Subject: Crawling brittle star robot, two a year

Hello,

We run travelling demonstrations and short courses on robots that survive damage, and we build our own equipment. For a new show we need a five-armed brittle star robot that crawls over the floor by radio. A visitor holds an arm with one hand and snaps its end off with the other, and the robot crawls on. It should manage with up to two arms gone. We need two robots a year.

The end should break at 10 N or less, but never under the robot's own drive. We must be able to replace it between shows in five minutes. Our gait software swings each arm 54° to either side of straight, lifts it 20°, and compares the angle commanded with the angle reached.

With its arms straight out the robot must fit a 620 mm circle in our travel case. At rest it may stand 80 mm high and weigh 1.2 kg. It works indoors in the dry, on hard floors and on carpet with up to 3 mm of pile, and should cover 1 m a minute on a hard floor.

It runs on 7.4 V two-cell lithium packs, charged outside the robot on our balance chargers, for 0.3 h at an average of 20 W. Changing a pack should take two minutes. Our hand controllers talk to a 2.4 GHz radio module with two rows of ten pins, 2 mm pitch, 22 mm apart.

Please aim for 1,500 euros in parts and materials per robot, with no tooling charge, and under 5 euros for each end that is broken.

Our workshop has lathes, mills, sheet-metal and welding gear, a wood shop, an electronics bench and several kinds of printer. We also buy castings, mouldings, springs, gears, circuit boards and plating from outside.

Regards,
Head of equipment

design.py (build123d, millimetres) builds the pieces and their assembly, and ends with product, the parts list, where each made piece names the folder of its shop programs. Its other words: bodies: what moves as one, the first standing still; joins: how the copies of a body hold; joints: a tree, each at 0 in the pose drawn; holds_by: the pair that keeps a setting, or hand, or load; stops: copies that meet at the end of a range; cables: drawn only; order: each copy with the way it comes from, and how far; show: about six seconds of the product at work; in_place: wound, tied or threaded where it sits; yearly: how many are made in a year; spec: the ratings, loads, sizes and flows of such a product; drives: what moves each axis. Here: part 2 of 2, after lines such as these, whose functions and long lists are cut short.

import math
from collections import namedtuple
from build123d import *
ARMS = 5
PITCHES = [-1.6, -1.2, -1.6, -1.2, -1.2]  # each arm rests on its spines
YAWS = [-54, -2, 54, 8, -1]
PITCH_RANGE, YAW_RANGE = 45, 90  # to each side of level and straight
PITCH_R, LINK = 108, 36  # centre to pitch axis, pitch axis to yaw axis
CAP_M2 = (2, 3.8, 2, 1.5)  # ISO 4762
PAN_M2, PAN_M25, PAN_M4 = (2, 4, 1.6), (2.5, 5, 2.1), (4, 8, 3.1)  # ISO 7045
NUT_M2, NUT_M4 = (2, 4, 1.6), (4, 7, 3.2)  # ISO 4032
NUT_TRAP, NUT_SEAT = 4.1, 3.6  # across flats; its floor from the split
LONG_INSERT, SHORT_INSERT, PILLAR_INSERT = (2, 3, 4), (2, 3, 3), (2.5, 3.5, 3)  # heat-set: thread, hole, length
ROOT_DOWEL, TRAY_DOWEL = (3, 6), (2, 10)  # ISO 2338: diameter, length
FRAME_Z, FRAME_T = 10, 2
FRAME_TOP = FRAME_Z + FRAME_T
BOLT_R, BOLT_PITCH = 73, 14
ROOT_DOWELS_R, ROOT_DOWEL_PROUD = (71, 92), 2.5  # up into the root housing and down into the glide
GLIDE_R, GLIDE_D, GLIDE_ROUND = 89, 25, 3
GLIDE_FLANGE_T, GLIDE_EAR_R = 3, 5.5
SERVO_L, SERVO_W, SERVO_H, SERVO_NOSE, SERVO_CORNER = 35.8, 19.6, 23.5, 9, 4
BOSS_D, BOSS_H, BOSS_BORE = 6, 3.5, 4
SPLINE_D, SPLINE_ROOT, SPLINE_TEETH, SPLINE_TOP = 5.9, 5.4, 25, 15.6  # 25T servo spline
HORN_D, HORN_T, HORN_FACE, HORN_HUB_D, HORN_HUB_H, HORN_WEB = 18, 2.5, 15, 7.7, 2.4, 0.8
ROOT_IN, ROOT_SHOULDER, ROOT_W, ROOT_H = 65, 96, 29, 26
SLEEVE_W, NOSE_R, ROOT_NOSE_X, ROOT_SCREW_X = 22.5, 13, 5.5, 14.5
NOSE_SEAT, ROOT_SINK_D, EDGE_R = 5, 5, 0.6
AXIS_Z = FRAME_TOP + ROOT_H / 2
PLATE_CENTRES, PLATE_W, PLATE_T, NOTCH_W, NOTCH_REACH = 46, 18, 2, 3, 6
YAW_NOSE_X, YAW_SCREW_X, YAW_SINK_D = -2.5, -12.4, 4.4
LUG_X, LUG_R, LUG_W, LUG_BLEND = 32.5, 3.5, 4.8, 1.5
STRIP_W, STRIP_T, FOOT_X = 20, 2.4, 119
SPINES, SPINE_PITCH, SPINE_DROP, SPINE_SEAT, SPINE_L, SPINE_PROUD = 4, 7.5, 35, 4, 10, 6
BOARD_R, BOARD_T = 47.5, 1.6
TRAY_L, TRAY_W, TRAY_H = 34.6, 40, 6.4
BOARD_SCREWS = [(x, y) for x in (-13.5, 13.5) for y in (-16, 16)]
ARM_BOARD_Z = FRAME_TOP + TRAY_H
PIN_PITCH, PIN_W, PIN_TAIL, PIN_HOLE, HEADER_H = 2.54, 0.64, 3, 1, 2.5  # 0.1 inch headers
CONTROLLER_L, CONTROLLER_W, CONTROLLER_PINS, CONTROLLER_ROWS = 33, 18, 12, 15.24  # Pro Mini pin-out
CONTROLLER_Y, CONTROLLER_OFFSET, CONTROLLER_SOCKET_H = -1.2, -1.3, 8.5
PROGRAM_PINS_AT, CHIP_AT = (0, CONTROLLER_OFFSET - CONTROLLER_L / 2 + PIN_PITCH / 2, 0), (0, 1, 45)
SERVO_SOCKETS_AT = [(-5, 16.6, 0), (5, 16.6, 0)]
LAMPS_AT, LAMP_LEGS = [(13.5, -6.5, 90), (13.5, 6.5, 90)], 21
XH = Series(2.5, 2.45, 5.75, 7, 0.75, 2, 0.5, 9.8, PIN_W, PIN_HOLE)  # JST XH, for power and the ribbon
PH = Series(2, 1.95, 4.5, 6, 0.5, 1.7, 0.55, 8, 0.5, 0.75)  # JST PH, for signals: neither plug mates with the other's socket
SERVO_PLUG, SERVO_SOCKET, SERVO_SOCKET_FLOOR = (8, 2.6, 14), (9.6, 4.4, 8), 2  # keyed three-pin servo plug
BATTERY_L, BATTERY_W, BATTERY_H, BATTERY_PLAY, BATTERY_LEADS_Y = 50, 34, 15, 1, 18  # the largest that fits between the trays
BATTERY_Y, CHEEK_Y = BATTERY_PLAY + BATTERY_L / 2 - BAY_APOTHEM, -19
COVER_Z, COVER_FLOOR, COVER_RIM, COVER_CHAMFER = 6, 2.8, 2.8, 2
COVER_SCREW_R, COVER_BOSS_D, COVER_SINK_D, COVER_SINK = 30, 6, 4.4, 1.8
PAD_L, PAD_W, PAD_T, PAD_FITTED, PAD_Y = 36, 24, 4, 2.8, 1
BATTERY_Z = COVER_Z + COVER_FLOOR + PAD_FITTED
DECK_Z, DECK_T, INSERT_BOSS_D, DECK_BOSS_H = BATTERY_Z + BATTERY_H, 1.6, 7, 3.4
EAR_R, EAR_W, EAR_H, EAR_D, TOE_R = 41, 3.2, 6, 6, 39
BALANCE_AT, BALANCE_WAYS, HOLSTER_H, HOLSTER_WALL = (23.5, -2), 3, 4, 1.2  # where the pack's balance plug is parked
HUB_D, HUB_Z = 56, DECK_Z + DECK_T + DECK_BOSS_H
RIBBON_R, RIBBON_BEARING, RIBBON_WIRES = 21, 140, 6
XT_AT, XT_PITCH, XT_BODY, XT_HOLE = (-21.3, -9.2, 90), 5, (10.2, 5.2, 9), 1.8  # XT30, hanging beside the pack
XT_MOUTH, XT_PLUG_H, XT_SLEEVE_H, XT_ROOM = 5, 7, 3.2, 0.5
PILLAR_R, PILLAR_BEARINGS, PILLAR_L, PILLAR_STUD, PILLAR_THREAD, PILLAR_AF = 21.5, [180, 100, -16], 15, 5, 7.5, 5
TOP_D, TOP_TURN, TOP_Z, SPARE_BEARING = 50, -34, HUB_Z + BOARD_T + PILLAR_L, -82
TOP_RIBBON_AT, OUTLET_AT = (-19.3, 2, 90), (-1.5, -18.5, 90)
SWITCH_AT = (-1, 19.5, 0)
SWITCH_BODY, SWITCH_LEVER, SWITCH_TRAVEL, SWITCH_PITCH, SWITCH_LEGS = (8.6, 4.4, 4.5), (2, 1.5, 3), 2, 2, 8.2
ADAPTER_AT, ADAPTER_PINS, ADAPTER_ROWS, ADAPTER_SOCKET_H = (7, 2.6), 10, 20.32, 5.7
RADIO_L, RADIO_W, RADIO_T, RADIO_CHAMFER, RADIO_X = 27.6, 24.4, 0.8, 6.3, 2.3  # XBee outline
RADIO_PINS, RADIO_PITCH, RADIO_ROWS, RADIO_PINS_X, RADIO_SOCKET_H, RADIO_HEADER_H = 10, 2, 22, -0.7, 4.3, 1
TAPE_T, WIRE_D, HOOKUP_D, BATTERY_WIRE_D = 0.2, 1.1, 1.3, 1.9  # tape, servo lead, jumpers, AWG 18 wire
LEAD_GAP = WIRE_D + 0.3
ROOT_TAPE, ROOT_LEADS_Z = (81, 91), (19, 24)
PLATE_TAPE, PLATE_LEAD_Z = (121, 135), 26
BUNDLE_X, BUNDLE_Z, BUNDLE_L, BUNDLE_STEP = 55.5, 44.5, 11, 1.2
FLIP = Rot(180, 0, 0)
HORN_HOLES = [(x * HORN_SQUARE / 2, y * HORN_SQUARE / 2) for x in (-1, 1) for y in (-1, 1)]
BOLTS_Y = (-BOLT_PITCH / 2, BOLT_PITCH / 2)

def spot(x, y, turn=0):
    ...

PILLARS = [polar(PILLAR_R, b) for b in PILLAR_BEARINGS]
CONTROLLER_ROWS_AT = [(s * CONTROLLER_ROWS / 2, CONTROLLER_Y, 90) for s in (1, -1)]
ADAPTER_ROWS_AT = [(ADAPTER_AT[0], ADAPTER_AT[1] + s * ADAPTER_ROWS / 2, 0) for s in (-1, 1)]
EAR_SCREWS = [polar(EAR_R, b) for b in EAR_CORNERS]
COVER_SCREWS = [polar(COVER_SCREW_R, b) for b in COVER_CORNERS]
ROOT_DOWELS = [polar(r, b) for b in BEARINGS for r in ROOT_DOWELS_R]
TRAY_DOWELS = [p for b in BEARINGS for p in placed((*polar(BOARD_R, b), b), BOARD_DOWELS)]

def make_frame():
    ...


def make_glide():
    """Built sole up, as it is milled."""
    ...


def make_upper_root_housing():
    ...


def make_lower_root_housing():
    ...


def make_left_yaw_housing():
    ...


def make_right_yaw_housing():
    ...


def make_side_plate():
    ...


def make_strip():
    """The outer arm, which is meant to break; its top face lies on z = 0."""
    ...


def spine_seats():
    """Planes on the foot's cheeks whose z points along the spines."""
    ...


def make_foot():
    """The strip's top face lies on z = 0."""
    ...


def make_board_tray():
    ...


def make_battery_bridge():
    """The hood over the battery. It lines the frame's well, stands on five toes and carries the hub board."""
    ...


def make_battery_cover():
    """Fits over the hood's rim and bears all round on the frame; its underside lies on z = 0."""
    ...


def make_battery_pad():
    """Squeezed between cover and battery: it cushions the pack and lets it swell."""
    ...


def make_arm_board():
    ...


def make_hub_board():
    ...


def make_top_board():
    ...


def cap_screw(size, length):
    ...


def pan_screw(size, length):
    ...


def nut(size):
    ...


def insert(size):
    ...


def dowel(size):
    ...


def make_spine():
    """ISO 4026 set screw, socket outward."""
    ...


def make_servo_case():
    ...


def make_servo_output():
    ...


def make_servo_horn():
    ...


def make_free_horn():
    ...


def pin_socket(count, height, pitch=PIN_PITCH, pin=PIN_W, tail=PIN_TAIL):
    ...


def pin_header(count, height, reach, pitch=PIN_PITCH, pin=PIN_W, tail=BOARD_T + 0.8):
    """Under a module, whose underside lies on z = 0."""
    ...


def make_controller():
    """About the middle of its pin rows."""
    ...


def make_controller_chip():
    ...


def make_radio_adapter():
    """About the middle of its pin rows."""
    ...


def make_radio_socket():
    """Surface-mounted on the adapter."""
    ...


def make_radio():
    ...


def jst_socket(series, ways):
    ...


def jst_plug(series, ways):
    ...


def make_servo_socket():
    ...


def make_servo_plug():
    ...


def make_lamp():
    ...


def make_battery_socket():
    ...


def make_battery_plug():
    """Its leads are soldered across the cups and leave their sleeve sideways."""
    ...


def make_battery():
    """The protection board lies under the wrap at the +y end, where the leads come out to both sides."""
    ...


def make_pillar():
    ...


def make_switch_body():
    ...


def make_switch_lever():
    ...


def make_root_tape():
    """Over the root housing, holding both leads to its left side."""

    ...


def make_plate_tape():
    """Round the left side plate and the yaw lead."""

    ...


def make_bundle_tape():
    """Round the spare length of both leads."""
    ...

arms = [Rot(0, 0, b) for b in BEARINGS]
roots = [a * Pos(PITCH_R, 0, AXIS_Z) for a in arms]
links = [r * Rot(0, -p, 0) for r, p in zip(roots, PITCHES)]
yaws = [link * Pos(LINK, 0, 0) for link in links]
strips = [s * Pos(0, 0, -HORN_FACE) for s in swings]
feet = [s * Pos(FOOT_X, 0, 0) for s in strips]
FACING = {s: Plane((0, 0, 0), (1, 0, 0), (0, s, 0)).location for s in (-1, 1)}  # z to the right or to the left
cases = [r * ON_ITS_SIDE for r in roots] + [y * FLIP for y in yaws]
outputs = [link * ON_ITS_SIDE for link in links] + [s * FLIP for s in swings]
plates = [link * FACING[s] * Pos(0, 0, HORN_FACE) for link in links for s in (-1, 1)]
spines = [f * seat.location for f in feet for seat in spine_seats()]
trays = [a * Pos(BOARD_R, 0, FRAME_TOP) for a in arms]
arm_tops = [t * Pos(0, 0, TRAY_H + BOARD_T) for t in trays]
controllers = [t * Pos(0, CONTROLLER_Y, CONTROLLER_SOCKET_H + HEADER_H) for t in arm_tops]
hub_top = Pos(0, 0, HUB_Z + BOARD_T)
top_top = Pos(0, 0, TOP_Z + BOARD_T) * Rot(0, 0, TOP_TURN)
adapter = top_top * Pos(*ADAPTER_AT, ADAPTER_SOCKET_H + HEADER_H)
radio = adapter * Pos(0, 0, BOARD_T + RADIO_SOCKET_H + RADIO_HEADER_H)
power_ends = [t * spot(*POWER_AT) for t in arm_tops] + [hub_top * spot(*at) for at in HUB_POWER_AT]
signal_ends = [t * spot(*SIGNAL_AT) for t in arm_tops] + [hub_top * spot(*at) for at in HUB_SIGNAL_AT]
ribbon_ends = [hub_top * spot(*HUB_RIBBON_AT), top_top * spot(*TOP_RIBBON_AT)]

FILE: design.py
servo_sockets = [t * spot(*at) for t in arm_tops for at in SERVO_SOCKETS_AT]
battery_socket = Pos(0, 0, HUB_Z) * spot(*XT_AT) * FLIP
balance_plug = Pos(*BALANCE_AT, DECK_Z + XH.floor) * FLIP
switch = top_top * spot(*SWITCH_AT)

if __name__ == "__main__":
    cap_4, cap_5, cap_6 = (cap_screw(CAP_M2, length) for length in (4, 5, 6))
    pan_2x6, pan_2x8, pan_2x10, pan_2x12 = (pan_screw(PAN_M2, length) for length in (6, 8, 10, 12))
    pan_25x8, bolt = pan_screw(PAN_M25, 8), pan_screw(PAN_M4, 40)
    nut_2, nut_4, spine = nut(NUT_M2), nut(NUT_M4), make_spine()
    root_dowel, tray_dowel = dowel(ROOT_DOWEL), dowel(TRAY_DOWEL)
    long_insert, short_insert, pillar_insert = insert(LONG_INSERT), insert(SHORT_INSERT), insert(PILLAR_INSERT)
    glide, lower_root, upper_root = make_glide(), make_lower_root_housing(), make_upper_root_housing()
    left_yaw, right_yaw, plate = make_left_yaw_housing(), make_right_yaw_housing(), make_side_plate()
    case, output, horn, free_horn = make_servo_case(), make_servo_output(), make_servo_horn(), make_free_horn()
    strip, foot, tray, arm_board = make_strip(), make_foot(), make_board_tray(), make_arm_board()
    controller, chip, lamp, pillar = make_controller(), make_controller_chip(), make_lamp(), make_pillar()
    controller_socket, controller_header = pin_socket(CONTROLLER_PINS, CONTROLLER_SOCKET_H), pin_header(CONTROLLER_PINS, HEADER_H, 6)
    program_header = pin_header(6, HEADER_H, 5, tail=BOARD_T + 0.5)
    adapter_socket, adapter_header = pin_socket(ADAPTER_PINS, ADAPTER_SOCKET_H), pin_header(ADAPTER_PINS, HEADER_H, 4, tail=BOARD_T)
    radio_socket, radio_header = make_radio_socket(), pin_header(RADIO_PINS, RADIO_HEADER_H, 3, RADIO_PITCH, 0.5, RADIO_T + 0.6)
    power_socket, power_plug, signal_socket, signal_plug = jst_socket(XH, 2), jst_plug(XH, 2), jst_socket(PH, 2), jst_plug(PH, 2)
    ribbon_socket, ribbon_plug = jst_socket(XH, RIBBON_WIRES), jst_plug(XH, RIBBON_WIRES)
    servo_socket, servo_plug = make_servo_socket(), make_servo_plug()
    root_tape, plate_tape, bundle_tape = make_root_tape(), make_plate_tape(), make_bundle_tape()
    assembly = Compound(children=[
        Pos(0, 0, FRAME_Z) * make_frame(),  # Frame-1
        *[Pos(x, y, FRAME_TOP + ROOT_DOWEL_PROUD - ROOT_DOWEL[1]) * root_dowel for x, y in ROOT_DOWELS],  # Root dowel
        *[Pos(x, y, FRAME_Z) * tray_dowel for x, y in TRAY_DOWELS],  # Tray dowel
        *[a * Pos(GLIDE_R, 0, FRAME_Z) * FLIP * glide for a in arms],  # Glide
        *[r * lower_root for r in roots],  # Lower root housing
        *[r * upper_root for r in roots],  # Upper root housing
        *[a * Pos(BOLT_R, y, FRAME_Z - GLIDE_FLANGE_T) * FLIP * bolt for a in arms for y in BOLTS_Y],  # Root bolt
        *[a * Pos(BOLT_R, y, FRAME_TOP + ROOT_H) * nut_4 for a in arms for y in BOLTS_Y],  # Root nut
        *[p * Pos(0, 0, NOSE_SEAT) * pan_2x12 for p in [r * Pos(ROOT_SCREW_X, 0) for r in roots] + [y * Pos(YAW_SCREW_X, 0) * FACING[-1] for y in yaws]],  # Nose screw
        *[p * Pos(0, 0, NUT_SEAT) * Rot(0, 0, 30) * nut_2 for p in [r * Pos(ROOT_SCREW_X, 0) * FLIP for r in roots] + [y * Pos(YAW_SCREW_X, 0) * FACING[1] for y in yaws]],  # Nose nut
        *[p * case for p in cases],  # Servo case
        *[p * output for p in outputs],  # Servo output
        *[p * horn for p in outputs],  # Servo horn
        *[p * Pos(0, 0, SPLINE_TOP + HORN_WEB) * pan_2x6 for p in outputs],  # Centre screw
        *[link * FACING[1] * free_horn for link in links],  # Free horn
        *[p * plate for p in plates],  # Side plate
        *[p * Pos(x, y, PLATE_T) * cap_4 for p in plates for x, y in HORN_HOLES],  # Horn screw
        *[p * Pos(PLATE_CENTRES + x, y, PLATE_T) * cap_6 for p in plates for x, y in HORN_HOLES],  # Plate screw
        *[p * Pos(PLATE_CENTRES + x, y) * long_insert for p in plates for x, y in HORN_HOLES],  # Plate insert
        *[y * left_yaw for y in yaws],  # Left yaw housing
        *[y * right_yaw for y in yaws],  # Right yaw housing
        *[y * FACING[-1] * Pos(LUG_X, 0, LUG_W / 2) * pan_2x8 for y in yaws],  # Lug screw
        *[y * FACING[1] * Pos(LUG_X, 0, LUG_W / 2) * nut_2 for y in yaws],  # Lug nut
        *[s * strip for s in strips],  # Strip
        *[s * Pos(x, y, -STRIP_T) * FLIP * cap_5 for s in strips for x, y in HORN_HOLES],  # Strip screw
        *[f * foot for f in feet],  # Foot
        *[f * Pos(x, y, -STRIP_T) * FLIP * cap_6 for f in feet for x, y in HORN_HOLES],  # Foot screw
        *[f * Pos(x, y) * FLIP * short_insert for f in feet for x, y in HORN_HOLES],  # Foot insert
        *[p * long_insert for p in spines],  # Spine insert
        *[p * Pos(0, 0, SPINE_PROUD) * spine for p in spines],  # Spine
        *[p * nut_2 for p in spines],  # Spine nut
        *[t * tray for t in trays],  # Board tray
        *[t * Pos(0, 0, TRAY_H) * arm_board for t in trays],  # Arm board
        *[t * Pos(x, y) * pan_2x10 for t in arm_tops for x, y in BOARD_SCREWS],  # Board screw
        *[t * spot(*at) * controller_socket for t in arm_tops for at in CONTROLLER_ROWS_AT],  # Controller socket
        *[c * controller for c in controllers],  # Controller
        *[c * spot(*CHIP_AT) * Pos(0, 0, BOARD_T) * chip for c in controllers],  # Controller chip
        *[c * spot(x, 0, turn) * controller_header for c in controllers for x, _, turn in CONTROLLER_ROWS_AT],  # Controller header
        *[c * spot(*PROGRAM_PINS_AT) * Pos(0, 0, BOARD_T) * FLIP * program_header for c in controllers],  # Programming header
        *[t * spot(*at) * lamp for t in arm_tops for at in LAMPS_AT],  # Lamp
        *[p * servo_socket for p in servo_sockets],  # Servo socket
        *[p * servo_plug for p in servo_sockets],  # Servo plug
        *[p * power_socket for p in power_ends + [top_top * spot(*OUTLET_AT)]],  # Two-pin socket
        *[p * power_plug for p in power_ends],  # Two-pin plug
        *[p * signal_socket for p in signal_ends],  # Signal socket
        *[p * signal_plug for p in signal_ends],  # Signal plug
        *[p * ribbon_socket for p in ribbon_ends],  # Ribbon socket
        *[p * ribbon_plug for p in ribbon_ends],  # Ribbon plug
        Location() * make_battery_bridge(),  # Battery bridge-1
        *[Pos(x, y, FRAME_TOP + EAR_H) * pan_2x8 for x, y in EAR_SCREWS],  # Bridge screw
        *[Pos(x, y, HUB_Z) * pillar_insert for x, y in PILLARS],  # Pillar insert
        *[Pos(x, y, FRAME_Z) * FLIP * long_insert for x, y in COVER_SCREWS],  # Cover insert
        Pos(0, PAD_Y, COVER_Z + COVER_FLOOR) * make_battery_pad(),  # Battery pad-1
        Pos(0, BATTERY_Y, BATTERY_Z) * make_battery(),  # Battery-1
        balance_plug * jst_plug(XH, BALANCE_WAYS),  # Balance plug-1
        Pos(0, 0, COVER_Z) * make_battery_cover(),  # Battery cover-1
        *[Pos(x, y, COVER_Z + COVER_SINK) * FLIP * pan_2x6 for x, y in COVER_SCREWS],  # Cover screw
        Pos(0, 0, HUB_Z) * make_hub_board(),  # Hub board-1
        battery_socket * make_battery_socket(),  # Battery socket-1
        battery_socket * make_battery_plug(),  # Battery plug-1
        *[hub_top * Pos(x, y) * pillar for x, y in PILLARS],  # Pillar
        top_top * Pos(0, 0, -BOARD_T) * make_top_board(),  # Top board-1
        *[Pos(x, y, TOP_Z + BOARD_T) * pan_25x8 for x, y in PILLARS],  # Top screw
        switch * make_switch_body(),  # Switch body-1
        switch * make_switch_lever(),  # Switch lever-1
        *[top_top * spot(*at) * adapter_socket for at in ADAPTER_ROWS_AT],  # Adapter socket
        adapter * make_radio_adapter(),  # Radio adapter-1
        *[adapter * Pos(0, s * ADAPTER_ROWS / 2) * adapter_header for s in (-1, 1)],  # Adapter header
        *[adapter * Pos(RADIO_PINS_X, s * RADIO_ROWS / 2, BOARD_T) * radio_socket for s in (-1, 1)],  # Radio socket
        radio * make_radio(),  # Radio-1
        *[radio * Pos(RADIO_PINS_X, s * RADIO_ROWS / 2) * radio_header for s in (-1, 1)],  # Radio header
        *[a * Pos(ROOT_TAPE[0], 0) * root_tape for a in arms],  # Root tape
        *[link * Pos(PLATE_TAPE[0] - PITCH_R, HORN_FACE) * plate_tape for link in links],  # Plate tape
        *[a * Pos(BUNDLE_X, 0, BUNDLE_Z) * bundle_tape for a in arms],  # Bundle tape
    ])


# ---------------------------------------------------------------- product


def point(place, *p):
    return [round(v, 3) for v in (place * Pos(*p)).position]


def way(place, *v):
    return [round(c, 5) for c in ((place * Pos(*v)).position - place.position).normalized()]


def copies(name, group=1, each=1):
    """The copies of one arm or other group, which has so many of them."""
    return [f"{name}-{(group - 1) * each + k}" for k in range(1, each + 1)]


def put(names, place, direction, travel):
    return {"put": names, "from": way(place, *direction), "travel": travel}


HERE, UP, DOWN, LEFT, RIGHT = Location(), (0, 0, 1), (0, 0, -1), (0, 1, 0), (0, -1, 0)
NUMBERS = range(1, ARMS + 1)
SPINE_PARTS = ("Spine insert", "Spine", "Spine nut")


def link_copies(n):
    yaw = n + ARMS
    return [*(f"{name}-{n}" for name in ("Servo output", "Servo horn", "Centre screw", "Free horn", "Left yaw housing", "Right yaw housing", "Lug screw", "Lug nut", "Plate tape")),
            f"Servo case-{yaw}", f"Nose screw-{yaw}", f"Nose nut-{yaw}", *copies("Side plate", n, 2), *copies("Horn screw", n, 8), *copies("Plate screw", n, 8), *copies("Plate insert", n, 8)]


def strip_copies(n):
    yaw = n + ARMS
    return [f"Servo output-{yaw}", f"Servo horn-{yaw}", f"Centre screw-{yaw}", f"Strip-{n}", f"Foot-{n}",
            *copies("Strip screw", n, 4), *copies("Foot screw", n, 4), *copies("Foot insert", n, 4), *(copy for name in SPINE_PARTS for copy in copies(name, n, 2 * SPINES))]


def arm_steps(n):
    """One arm, built aside and bolted to the frame."""
    root, link, yaw, foot, m = roots[n - 1], links[n - 1], yaws[n - 1], feet[n - 1], n + ARMS
    cheeks = [(foot * spine_seats()[s * SPINES].location, 2 * n - 1 + s) for s in (0, 1)]
    return [
        {"group": f"root {n}", "steps": [
            {"put": [f"Lower root housing-{n}"]},
            put([f"Servo case-{n}", f"Servo output-{n}"], root, UP, 30),
            put([f"Upper root housing-{n}"], root, UP, 30),
            put([f"Nose nut-{n}"], root, DOWN, 15),
            put([f"Nose screw-{n}"], root, UP, 25),
            put([f"Servo horn-{n}"], root, RIGHT, 15),
            put([f"Centre screw-{n}"], root, RIGHT, 15),
            put([f"Free horn-{n}"], root, LEFT, 15)]},
        {"group": f"yaw housing {n}", "steps": [
            {"put": [f"Left yaw housing-{n}"]},
            put(copies("Plate insert", 2 * n, 4), yaw, LEFT, 10),
            put([f"Servo case-{m}", f"Servo output-{m}"], yaw, RIGHT, 30),
            put([f"Right yaw housing-{n}"], yaw, RIGHT, 30),
            put(copies("Plate insert", 2 * n - 1, 4), yaw, RIGHT, 10),
            put([f"Nose nut-{m}"], yaw, LEFT, 20),
            put([f"Nose screw-{m}", f"Lug screw-{n}"], yaw, RIGHT, 30),
            put([f"Lug nut-{n}"], yaw, LEFT, 20),
            put([f"Servo horn-{m}"], yaw, DOWN, 15),
            put([f"Centre screw-{m}"], yaw, DOWN, 15)]},
        {"group": f"outer arm {n}", "steps": [
            {"put": [f"Foot-{n}"]},
            put(copies("Foot insert", n, 4), foot, DOWN, 12),
            *[put(copies(name, k, SPINES), cheek, UP, 15) for name in SPINE_PARTS for cheek, k in cheeks],
            put([f"Strip-{n}"], foot, DOWN, 15),
            put(copies("Foot screw", n, 4), foot, DOWN, 15)]},
        put([f"@root {n}"], root, UP, 40),
        put([f"Glide-{n}"], root, DOWN, 15),
        put(copies("Root bolt", n, 2), root, DOWN, 50),
        put(copies("Root nut", n, 2), root, UP, 15),
        put([f"Side plate-{2 * n - 1}"], link, RIGHT, 15),
        put(copies("Horn screw", 2 * n - 1, 4), link, RIGHT, 15),
        put([f"@yaw housing {n}"], link, LEFT, 45),
        put(copies("Plate screw", 2 * n - 1, 4), link, RIGHT, 15),
        put([f"Side plate-{2 * n}"], link, LEFT, 15),
        put(copies("Horn screw", 2 * n, 4) + copies("Plate screw", 2 * n, 4), link, LEFT, 15),
        put([f"@outer arm {n}"], link, DOWN, 20),
        put(copies("Strip screw", n, 4), link, DOWN, 15),
    ]


def arm_board_parts(n):
    return [*copies("Controller socket", n, 2), f"Two-pin socket-{n}", f"Signal socket-{n}", *copies("Servo socket", n, 2), *copies("Lamp", n, 2)]


def board_steps(n):
    return [
        {"group": f"arm board {n}", "steps": [{"put": [f"Arm board-{n}"]}, put(arm_board_parts(n), HERE, UP, 15)]},
        put([f"Board tray-{n}"], HERE, UP, 45),
        put([f"@arm board {n}"], HERE, UP, 45),
        put(copies("Board screw", n, 4), HERE, UP, 45),
        put([f"Controller-{n}", f"Controller chip-{n}", f"Programming header-{n}", *copies("Controller header", n, 2)], HERE, UP, 30),
    ]


DOWELS = copies("Root dowel", 1, 2 * ARMS) + copies("Tray dowel", 1, 2 * ARMS)
HUB_PARTS = [*copies("Two-pin socket", 2, ARMS), *copies("Signal socket", 2, ARMS), "Ribbon socket-1"]
TOP_PARTS = [f"Two-pin socket-{2 * ARMS + 1}", "Ribbon socket-2", *copies("Adapter socket", 1, 2)]


def wires(colours, d, path):
    """Wires side by side along a path of (body, place, point, direction, across, pitch)."""
    return [{"d": d, "finish": f"{colour} plastic", "through": [
        [body, point(place, *(Vector(p) + Vector(across).normalized() * pitch * (k - (len(colours) - 1) / 2))), way(place, *direction)]
        for body, place, p, direction, across, pitch in path]} for k, colour in enumerate(colours)]


def servo_leads(n):
    arm, link, moving = arms[n - 1], links[n - 1] * Pos(-PITCH_R, 0, -AXIS_Z), f"link {n}"
    yaw_r, boss = PITCH_R + LINK, SERVO_H / 2 + BOSS_H
    on_root, on_plate = ROOT_W / 2 + LEAD_GAP / 2, HORN_FACE + PLATE_T + LEAD_GAP / 2
    out, inward, down = (1, 0, 0), (-1, 0, 0), DOWN

    def spare(k):
        """From the root's tape through the bundle, round a loop and back to the plug."""
        z, go, come = ROOT_LEADS_Z[k], BUNDLE_X + (1.5 - k) * BUNDLE_STEP, BUNDLE_X - (1.5 - k) * BUNDLE_STEP
        x, y = BOARD_R + SERVO_SOCKETS_AT[k][0], SERVO_SOCKETS_AT[k][1]
        plug = ARM_BOARD_Z + BOARD_T + SERVO_SOCKET_FLOOR + SERVO_PLUG[2]
        return [("disc", arm, *step, WIRE_D) for step in [
            ((ROOT_TAPE[1], on_root, z), inward, down),
            ((ROOT_TAPE[0], on_root, z), inward, down),
            ((64 + k, 26 - 3 * k, z + 1), (-1, 1, 0.2), (-0.1, 0.1, -1)),
            ((55 + k, 34 - 5 * k, 33 + k), (-0.2, 0, 1), (0, -1, 0)),
            ((go, 21, BUNDLE_Z), (0.1, -1, 0.1), (0.7, 0, 0.7)),
            ((go, BUNDLE_L / 2, BUNDLE_Z), RIGHT, UP),
            ((go, -BUNDLE_L / 2, BUNDLE_Z), RIGHT, UP),
            ((58 - 2 * k, -23 + 4 * k, BUNDLE_Z + 1), RIGHT, UP),
            ((51 - k, -30 + 5 * k, BUNDLE_Z + 1), inward, UP),
            ((44, -23 + 4 * k, BUNDLE_Z + 1 + 3 * k), LEFT, UP),
            ((come, -BUNDLE_L / 2, BUNDLE_Z), LEFT, UP),
            ((come, BUNDLE_L / 2, BUNDLE_Z), LEFT, UP),
            *([((47, 15, BUNDLE_Z - 0.5), (-1, 0.5, -0.4), (-0.5, -0.5, 0.7))] if k == 0 else []),
            ((x, y, plug), down, inward),
            ((x, y, plug - 2), down, inward)]]

    yaw_lead = [(moving, link, *step, WIRE_D) for step in [
        ((yaw_r, 0, AXIS_Z + boss - 4), UP, out),
        ((yaw_r, 0, AXIS_Z + boss), UP, out),
        ((yaw_r - 1, 7, 46), (-0.1, 1, -0.1), out),
        ((yaw_r - 2, 19.5, 34), (-0.1, 0.1, -1), out),
        ((PLATE_TAPE[1], on_plate, PLATE_LEAD_Z), inward, down),
        ((PLATE_TAPE[0], on_plate, PLATE_LEAD_Z), inward, down),
        ((114.5, 22.5, 16), (-0.2, 0.15, -1), out)]]
    loop = [("disc", arm, *step, WIRE_D) for step in [((107, 23.5, 7), inward, down), ((99.5, 21, 13.5), (-0.4, -0.3, 1), inward)]]
    pitch_lead = [("disc", arm, *step, WIRE_D) for step in [
        ((PITCH_R, boss - 4, AXIS_Z), LEFT, down),
        ((PITCH_R, boss + 2, AXIS_Z), LEFT, down),
        ((103, 22, AXIS_Z), inward, down)]]
    colours = ("black", "red", "white")
    return wires(colours, WIRE_D, yaw_lead + loop + spare(0)) + wires(colours, WIRE_D, pitch_lead + spare(1))


def into_plug(place, series):
    """The last two steps of wires that end in a JST plug."""
    return [("disc", place, (0, series.row, series.mated - deep), DOWN, (1, 0, 0), series.pitch) for deep in (0, 1.5)]


def out_of_plug(place, series):
    return [(body, at, p, UP, *across) for body, at, p, _, *across in into_plug(place, series)[::-1]]


def jumper(start, end, series, colours):
    """A pair from a plug on the hub board to a plug on an arm board."""
    a, b = ((p * Pos(0, series.row, series.mated)).position for p in (start, end))
    chord = Vector(b.X - a.X, b.Y - a.Y)
    under = Vector(a.X, a.Y) + chord.normalized() * min(chord.length / 2, 11)
    crown = under.normalized() * max(chord.length + 4, 29) + Vector(0, 0, a.Z + 5.5)  # outside the top board's edge
    return wires(colours, HOOKUP_D, [*out_of_plug(start, series), ("disc", HERE, tuple(crown), tuple(chord), tuple(Vector(UP).cross(chord)), HOOKUP_D), *into_plug(end, series)])


def ribbon():
    d, across, loop, bend = HOOKUP_D, (0, -1, 0), Rot(0, 0, 147), 4.3
    return wires(("red", "orange", "yellow", "green", "blue", "purple"), d, [
        *out_of_plug(ribbon_ends[1], XH),
        ("disc", loop, (31, -1.5, 66), (1, 0.1, 0), across, 1.6),
        ("disc", loop, (56, 0, 63), (1, 0, -0.25), across, d),
        ("disc", loop, (61, 0, 57), (-0.1, 0, -1), across, d),
        ("disc", loop, (54, 0, 51.5), (-1, 0, -0.2), across, d),
        ("disc", ribbon_ends[0], (0, XH.row + bend, XH.mated + bend), RIGHT, (1, 0, 0), XH.pitch),
        *into_plug(ribbon_ends[0], XH)])


def battery_leads():
    """From the pack's end to its two plugs, with a loop beside the pack that lets it out of the bay."""
    side, y, z, pitch = BATTERY_W / 2, BATTERY_LEADS_Y, BATTERY_Z + BATTERY_H / 2, BATTERY_WIRE_D + 0.1
    sleeve = XT_BODY[2] + XT_PLUG_H + XT_SLEEVE_H / 2
    main = [("disc", HERE, (1 - side, y, z), (-1, 0, 0), UP, pitch),
            ("disc", HERE, (-side, y, z), (-1, 0, 0), UP, pitch),
            ("disc", HERE, (-23.5, 11.7, 15.4), (0.1, -0.9, -0.5), (-0.5, -0.6, 0.9), pitch),
            ("disc", HERE, (-23.7, 4.6, 13.4), (-0.1, -1.6, 0), (-0.9, 0.1, 0.3), pitch),
            ("disc", HERE, (-24, -1.2, 19.2), UP, (-0.9, 0.2, 0.2), pitch),
            ("disc", HERE, (-22, 4.3, 25.5), (0.2, 0.8, 0.1), (-0.9, -0.1, 0), pitch),
            ("disc", HERE, (-20, 11.6, 19.3), DOWN, (-1, 0, 0), pitch),
            ("disc", HERE, (-19.1, 5.6, 13.3), RIGHT, (-1, 0, 0), pitch),
            *[("disc", battery_socket, (XT_BODY[0] / 2 - deep, 0, sleeve), (-1, 0, 0), RIGHT, pitch) for deep in (0, 2)]]
    balance = [("disc", HERE, (side - 1, y, z), (1, 0, 0), UP, WIRE_D),
               ("disc", HERE, (side, y, z), (1, 0, 0), UP, WIRE_D),
               ("disc", HERE, (21.3, 15.1, 21.7), (0.2, -0.8, 1), (0.1, 0.8, 1.1), WIRE_D),
               ("disc", HERE, (22.3, 8.8, 24.1), (-0.1, -1.1, 0), (0.9, 0.2, 0.6), WIRE_D),
               *[("disc", HERE, (22.5, 5, high), DOWN, (1, 0, 0), WIRE_D) for high in (20, 14)],
               ("disc", HERE, (23, 1.3, 10.3), RIGHT, (1, 0, 0), 1.5),
               ("disc", HERE, (23.5, -2.5, 14), UP, (1, 0, 0), 2),
               *into_plug(balance_plug, XH)]
    return wires(("red", "black"), BATTERY_WIRE_D, main) + wires(("black", "white", "red"), WIRE_D, balance)


def pose(pitch, yaw, seconds):
    return {"move": {**{f"pitch {n}": round(p - PITCHES[n - 1], 1) for n, p in zip(NUMBERS, pitch)}, **{f"yaw {n}": y - YAWS[n - 1] for n, y in zip(NUMBERS, yaw)}}, "seconds": seconds}


def rowing(side, rear, seconds):
    """Arm 2 leads, and stays up. Arms 1 and 3 at its sides and arms 5 and 4 at the rear each have a (pitch, yaw toward the front)."""
    return pose((side[0], LEAD_PITCH, side[0], rear[0], rear[0]), (side[1], 0, -side[1], -rear[1], rear[1]), seconds)


# Four feet sweep backward together. They are pressed 9 mm further than the floor lets them, which bends the strips:
# 1.5 N on each foot and 0.19 N m at each pitch drive, so that the feet carry more weight than the glides.
LEAD_PITCH, LIFT_PITCH, PRESS_PITCH, SWUNG_PRESS_PITCH = 10, 20, -4.7, -6.7
STROKE_YAW, REAR_END_YAW = 54, -10
STRIDE = [rowing((LIFT_PITCH, -STROKE_YAW), (LIFT_PITCH, REAR_END_YAW), 0.4),
          rowing((LIFT_PITCH, STROKE_YAW), (LIFT_PITCH, STROKE_YAW), 0.8),
          rowing((SWUNG_PRESS_PITCH, STROKE_YAW), (SWUNG_PRESS_PITCH, STROKE_YAW), 0.4),
          rowing((PRESS_PITCH, 0), (PRESS_PITCH, (STROKE_YAW + REAR_END_YAW) / 2), 0.55),
          rowing((SWUNG_PRESS_PITCH, -STROKE_YAW), (PRESS_PITCH, REAR_END_YAW), 0.55)]

SERVO = "serial robot servo 35.8 x 19.6 x 25, 7.4 V 1 A, 0.64 N m, metal gears, angle read-back"
CONTROLLER = "microcontroller module Pro Mini 5 V 16 MHz with headers"
ADAPTER = "radio adapter module, 5 V in, 3.3 V regulator"
RADIO = "2.4 GHz serial radio module, XBee outline, 3.3 V"
SWITCH = "slide switch SPDT, 8.6 x 4.4, 2 mm travel, lever 2"
ORANGE, BLACK, WHITE = "#f86a0c plastic", "black plastic", "white plastic"
HORN_THREADS = [{"male": False, "d": 2, "pitch": 0.4, "from": [x, y, HORN_FACE], "to": [x, y, HORN_FACE - HORN_T]} for x, y in HORN_HOLES]


def bought(name, material, finish, grams, **more):
    return {"bought": name, "material": material, "finish": finish, "grams": grams, **more}


product = {
    "name": "Five-armed brittle star robot",
    "yearly": 2,
    "pieces": {
        "Frame": {"folder": "frame", "material": "aluminium 5052-H32", "finish": "aluminium"},
        "Glide": {"folder": "glide", "material": "acetal (POM)", "finish": BLACK},
        "Lower root housing": {"folder": "lower_root_housing", "material": "ABS", "finish": ORANGE},
        "Upper root housing": {"folder": "upper_root_housing", "material": "ABS", "finish": ORANGE},
        "Left yaw housing": {"folder": "left_yaw_housing", "material": "ABS", "finish": ORANGE},
        "Right yaw housing": {"folder": "right_yaw_housing", "material": "ABS", "finish": ORANGE},
        "Side plate": {"folder": "side_plate", "material": "aluminium 5052-H32", "finish": "aluminium"},
        "Strip": {"folder": "strip", "material": "PLA", "finish": WHITE},
        "Foot": {"folder": "foot", "material": "ABS", "finish": ORANGE},
        "Board tray": {"folder": "board_tray", "material": "ABS", "finish": ORANGE},
        "Battery bridge": {"folder": "battery_bridge", "material": "ABS", "finish": ORANGE},
        "Battery cover": {"folder": "battery_cover", "material": "ABS", "finish": ORANGE},
        "Battery pad": {"folder": "battery_pad", "material": "foam", "finish": "black foam"},
        "Arm board": {"folder": "arm_board", "material": "FR4", "finish": "#a8672c plastic"},
        "Hub board": {"folder": "hub_board", "material": "FR4", "finish": "#a8672c plastic"},
        "Top board": {"folder": "top_board", "material": "FR4", "finish": "#a8672c plastic"},
        "Servo case": bought(SERVO, "PA6-GF30", "#232325 plastic", 26.5),
        "Servo output": bought(SERVO, "brass", "brass", 1.5, threads=[{"male": False, "d": 2, "pitch": 0.4, "from": [0, 0, SPLINE_TOP], "to": [0, 0, SPLINE_TOP - 6.5]}]),
        "Servo horn": bought("round servo horn 18, 25T spline, 4 x M2", "aluminium", "black paint", 1.5, threads=HORN_THREADS),
        "Free horn": bought("free servo horn 18, plain bore 6.1, slit for the lead, 4 x M2", "aluminium", "black paint", 1.5, threads=HORN_THREADS),
        "Root bolt": {"bought": "ISO7045 M4x40"},
        "Root nut": {"bought": "ISO4032 M4"},
        "Root dowel": {"bought": "ISO2338 3x6"},
        "Tray dowel": {"bought": "ISO2338 2x10"},
        "Nose screw": {"bought": "ISO7045 M2x12"},
        "Nose nut": {"bought": "ISO4032 M2"},
        "Centre screw": {"bought": "ISO7045 M2x6"},
        "Horn screw": {"bought": "ISO4762 M2x4", "finish": "stainless steel"},
        "Plate screw": {"bought": "ISO4762 M2x6", "finish": "stainless steel"},
        "Lug screw": {"bought": "ISO7045 M2x8"},
        "Lug nut": {"bought": "ISO4032 M2"},
        "Strip screw": {"bought": "ISO4762 M2x5"},
        "Foot screw": {"bought": "ISO4762 M2x6"},
        "Plate insert": {"bought": "INSERT M2x4"},
        "Spine insert": {"bought": "INSERT M2x4"},
        "Foot insert": {"bought": "INSERT M2x3"},
        "Pillar insert": {"bought": "INSERT M2.5x3"},
        "Cover insert": {"bought": "INSERT M2x4"},
        "Spine": {"bought": "ISO4026 M2x10", "finish": "stainless steel"},
        "Spine nut": {"bought": "ISO4032 M2"},
        "Board screw": {"bought": "ISO7045 M2x10"},
        "Bridge screw": {"bought": "ISO7045 M2x8"},
        "Cover screw": {"bought": "ISO7045 M2x6"},
        "Top screw": {"bought": "ISO7045 M2.5x8"},
        "Pillar": bought("male-female hexagon standoff M2.5 x 15 + 5, nylon", "PA6", WHITE, 0.38, threads=[
            {"male": True, "d": 2.5, "pitch": 0.45, "from": [0, 0, -0.7], "to": [0, 0, -PILLAR_STUD]},
            {"male": False, "d": 2.5, "pitch": 0.45, "from": [0, 0, PILLAR_L], "to": [0, 0, PILLAR_L - PILLAR_THREAD]}]),
        "Controller": bought(CONTROLLER, "FR4", "#24407e plastic", 2),
        "Controller chip": bought(CONTROLLER, "epoxy", BLACK, 0.15),
        "Controller header": bought(CONTROLLER, "brass", "tin", 0.7),
        "Programming header": bought(CONTROLLER, "brass", BLACK, 0.35),

        "Controller socket": bought("pin header, female 1x12, 2.54 mm pitch, 8.5 mm high", "PBT", BLACK, 1),
        "Lamp": bought("LED 3 mm, blue, clear lens, 20 mA, long legs", "epoxy", "#e8dcd8 plastic", 0.15),
        "Servo socket": bought("keyed servo socket, 3 pins, 2.54 mm, 3 A", "PBT", BLACK, 0.4),
        "Servo plug": bought("keyed servo plug, 3 pins, 2.54 mm, 3 A", "PBT", BLACK, 0.4),
        "Two-pin socket": bought("JST XH socket B2B-XH-A, 3 A", "PA6", WHITE, 0.3),
        "Two-pin plug": bought("JST XH plug XHP-2, 3 A", "PA6", WHITE, 0.25),
        "Signal socket": bought("JST PH socket B2B-PH-K-S, 2 A", "PA6", WHITE, 0.15),
        "Signal plug": bought("JST PH plug PHR-2, 2 A", "PA6", WHITE, 0.12),
        "Ribbon socket": bought("JST XH socket B6B-XH-A, 3 A", "PA6", WHITE, 0.7),
        "Ribbon plug": bought("JST XH plug XHP-6, 3 A", "PA6", WHITE, 0.6),
        "Battery": bought("lithium polymer pack 2S 7.4 V 1000 mAh 15 C, protection board with thermistor, main and balance leads", "lithium polymer", "#9aa0a8 plastic", 55),
        "Battery socket": bought("XT30UPB socket, 15 A", "PA6", "yellow plastic", 1.5),
        "Battery plug": bought("XT30U plug, 15 A", "PA6", "yellow plastic", 1),
        "Balance plug": bought("JST XH plug XHP-3, 3 A", "PA6", WHITE, 0.35),
        "Switch body": bought(SWITCH, "zinc steel", "zinc steel", 0.37),
        "Switch lever": bought(SWITCH, "POM", BLACK, 0.04),
        "Adapter socket": bought("pin header, female 1x10, 2.54 mm pitch, 5.7 mm high", "PBT", BLACK, 0.6),
        "Radio adapter": bought(ADAPTER, "FR4", "#2f9a5c plastic", 3),
        "Adapter header": bought(ADAPTER, "brass", BLACK, 0.6),
        "Radio socket": bought(ADAPTER, "PBT", "#8d8790 plastic", 0.3),
        "Radio": bought(RADIO, "FR4", "#1247a8 plastic", 2.6),
        "Radio header": bought(RADIO, "brass", "tin", 0.25),
        "Root tape": bought("PVC insulating tape 15 mm, cut to 10", "PVC", BLACK, 0.2, flexible=True),
        "Plate tape": bought("PVC insulating tape 15 mm, cut to 14", "PVC", BLACK, 0.15, flexible=True),
        "Bundle tape": bought("PVC insulating tape 15 mm, cut to 11", "PVC", BLACK, 0.1, flexible=True),
    },
    "bodies": {"disc": ["Frame-1"], **{f"link {n}": link_copies(n) for n in NUMBERS}, **{f"strip {n}": strip_copies(n) for n in NUMBERS}, "switch lever": ["Switch lever-1"]},
    # Screws in horns, splines and the frame, and all nuts, get a threadlocker that suits plastics
    "joins": [
        *[[f"Servo case-{n + k}", f"{half}-{n}", "press"] for n in NUMBERS for half, k in (
            ("Lower root housing", 0), ("Upper root housing", 0), ("Left yaw housing", ARMS), ("Right yaw housing", ARMS))],
        *[[pin, "Frame-1", "press"] for pin in DOWELS],
        *[[part, f"Arm board-{n}", "solder"] for n in NUMBERS for part in arm_board_parts(n)],
        *[[part, "Hub board-1", "solder"] for part in HUB_PARTS + ["Battery socket-1"]],
        *[[part, "Top board-1", "solder"] for part in TOP_PARTS + ["Switch body-1"]],
        *[[f"{plug}-{k}", f"{socket}-{k}", "press"] for plug, socket, count in (
            ("Two-pin plug", "Two-pin socket", 2 * ARMS), ("Signal plug", "Signal socket", 2 * ARMS), ("Servo plug", "Servo socket", 2 * ARMS),
            ("Ribbon plug", "Ribbon socket", 2), ("Battery plug", "Battery socket", 1), ("Balance plug", "Battery bridge", 1),
            ("Controller header", "Controller socket", 2 * ARMS), ("Adapter header", "Adapter socket", 2), ("Radio header", "Radio socket", 2)) for k in range(1, count + 1)],
        *[[f"Root tape-{n}", f"Upper root housing-{n}", "glue"] for n in NUMBERS],
        *[[f"Plate tape-{n}", f"Side plate-{2 * n}", "glue"] for n in NUMBERS],
        ["Battery pad-1", "Battery cover-1", "glue"],
        *[[part, f"{half} yaw housing-{n}", "press"] for n in NUMBERS for half, k in (("Right", 2 * n - 1), ("Left", 2 * n)) for part in copies("Plate insert", k, 4)],
        *[[part, f"Foot-{n}", "press"] for n in NUMBERS for part in copies("Foot insert", n, 4) + copies("Spine insert", n, 2 * SPINES)],
        *[[part, "Battery bridge-1", "press"] for part in copies("Pillar insert", 1, 3) + copies("Cover insert", 1, 2)],
    ],
    "joints": [
        *[joint for n, root, yaw, pitch, turn in zip(NUMBERS, roots, yaws, PITCHES, YAWS) for joint in (
            {"name": f"pitch {n}", "type": "hinge", "on": "disc", "moves": f"link {n}", "at": point(root, 0, 0, 0), "axis": way(root, *RIGHT), "range": [-PITCH_RANGE - pitch, PITCH_RANGE - pitch]},
            {"name": f"yaw {n}", "type": "hinge", "on": f"link {n}", "moves": f"strip {n}", "at": point(yaw, 0, 0, 0), "axis": way(yaw, *UP), "range": [-YAW_RANGE - turn, YAW_RANGE - turn]})],
        {"name": "main switch", "type": "slide", "on": "disc", "moves": "switch lever", "at": point(switch, 0, 0, SWITCH_BODY[2]), "axis": way(switch, 1, 0, 0), "range": [0, SWITCH_TRAVEL], "holds_by": ["Switch body-1", "Switch lever-1"]},
    ],
    "stops": [{"joint": "main switch", "at": at, "between": ["Switch lever-1", "Switch body-1"]} for at in (0, SWITCH_TRAVEL)],
    # Peak is the servo's stall torque and speed its free speed; rated is taken as a third of stall
    "drives": [{"joint": f"{axis} {n}", "by": [f"Servo case-{n + k}", f"Servo output-{n + k}"], "rated": 0.21, "peak": 0.64, "speed": 545, "brake": False} for n in NUMBERS for axis, k in (("pitch", 0), ("yaw", ARMS))],
    # Rails
    #   7.4 V, 11.2 A at most: battery -> AWG 18 leads -> XT30 (15 A) -> hub board, 12 A fuse -> P-channel transistor. The main switch on the top board works its gate and cuts all drives.
    #   7.4 V, 2.2 A to each arm: its own 2.5 A fuse on the hub board -> black pair (AWG 22, XH 3 A) -> arm board -> both servos, and the controller's RAW pin.
    #   7.4 V, 0.2 A to the top board: 0.5 A fuse on the hub board -> red wire -> regulator, and the two-pin outlet for a low-voltage alarm.
    #   5 V, 0.15 A on each controller, from its own regulator: the chip and its two lamps.
    #   5 V, 0.1 A on the top board, from its regulator; the adapter makes the radio's 3.3 V.
    #   Nothing charges the pack in the robot: its balance lead is for the charger, and is parked in the bay.
    # Motors and sensors
    #   Each servo (1 A) holds its motor driver and potentiometer. Its lead: black ground, red 7.4 V, white half-duplex data from its arm's controller.
    #   Signal pairs (AWG 26, PH): yellow carries the radio's data to all controllers. Green is their common serial line: it is pulled up on the
    #   top board, each controller pulls it low through a diode in its turn, and the radio sends it on to the operator. Each controller reads the pack through a divider.
    #   Ribbon: red 7.4 V, orange ground, yellow radio, green link, blue ground, purple gate.
    "cables": [
        *[wire for n in NUMBERS for wire in servo_leads(n)],
        *[wire for k in range(ARMS) for wire in jumper(power_ends[ARMS + k], power_ends[k], XH, ("black", "black"))],
        *[wire for k in range(ARMS) for wire in jumper(signal_ends[ARMS + k], signal_ends[k], PH, ("yellow", "green"))],
        *ribbon(),
        *battery_leads(),
    ],
    "order": [
        {"put": ["Frame-1"]},
        put(DOWELS, HERE, UP, 15),
        *[step for n in NUMBERS for step in arm_steps(n)],
        {"group": "bridge", "steps": [{"put": ["Battery bridge-1"]}, put(copies("Pillar insert", 1, 3), HERE, UP, 10), put(copies("Cover insert", 1, 2), HERE, DOWN, 10)]},
        put(["@bridge"], HERE, UP, 45),
        put(copies("Bridge screw", 1, 3), HERE, UP, 45),
        *[step for n in NUMBERS for step in board_steps(n)],
        {"group": "hub board", "steps": [{"put": ["Hub board-1"]}, put(HUB_PARTS, HERE, UP, 15), put(["Battery socket-1"], HERE, DOWN, 15)]},
        put(["@hub board"], HERE, UP, 35),
        put(copies("Pillar", 1, 3), HERE, UP, 35),
        put([*(plug for name in ("Two-pin plug", "Signal plug", "Servo plug") for plug in copies(name, 1, 2 * ARMS)), "Ribbon plug-1"], HERE, UP, 35),
        {"group": "top board", "steps": [{"put": ["Top board-1"]}, put(TOP_PARTS, HERE, UP, 15), put(["Switch body-1", "Switch lever-1"], HERE, UP, 15)]},
        put(["@top board"], HERE, UP, 20),
        put(copies("Top screw", 1, 3), HERE, UP, 20),
        put(["Ribbon plug-2"], HERE, UP, 20),
        put(["Radio adapter-1", *copies("Adapter header", 1, 2), *copies("Radio socket", 1, 2)], HERE, UP, 20),
        put(["Radio-1", *copies("Radio header", 1, 2)], HERE, UP, 20),
        {"put": [name for tape in ("Root tape", "Plate tape", "Bundle tape") for name in copies(tape, 1, ARMS)], "in_place": "wound"},
        put(["Battery plug-1", "Balance plug-1"], HERE, DOWN, 30),
        put(["Battery-1"], HERE, DOWN, 30),
        {"group": "cover", "steps": [{"put": ["Battery cover-1"]}, put(["Battery pad-1"], HERE, UP, 10)]},
        put(["@cover"], HERE, DOWN, 20),
        put(copies("Cover screw", 1, 2), HERE, DOWN, 20),
    ],
    "show": [{"move": {"main switch": SWITCH_TRAVEL}, "seconds": 0.2}, *STRIDE, *STRIDE, pose((LEAD_PITCH,) * ARMS, (0, 25, 0, 0, 0), 0.4),
             pose(PITCHES, YAWS, 0.5), {"move": {"main switch": 0}, "seconds": 0.2}],
    "spec": {"grams": 1060, "volts": 7.4, "watts": 20, "run_hours": 0.3},
}
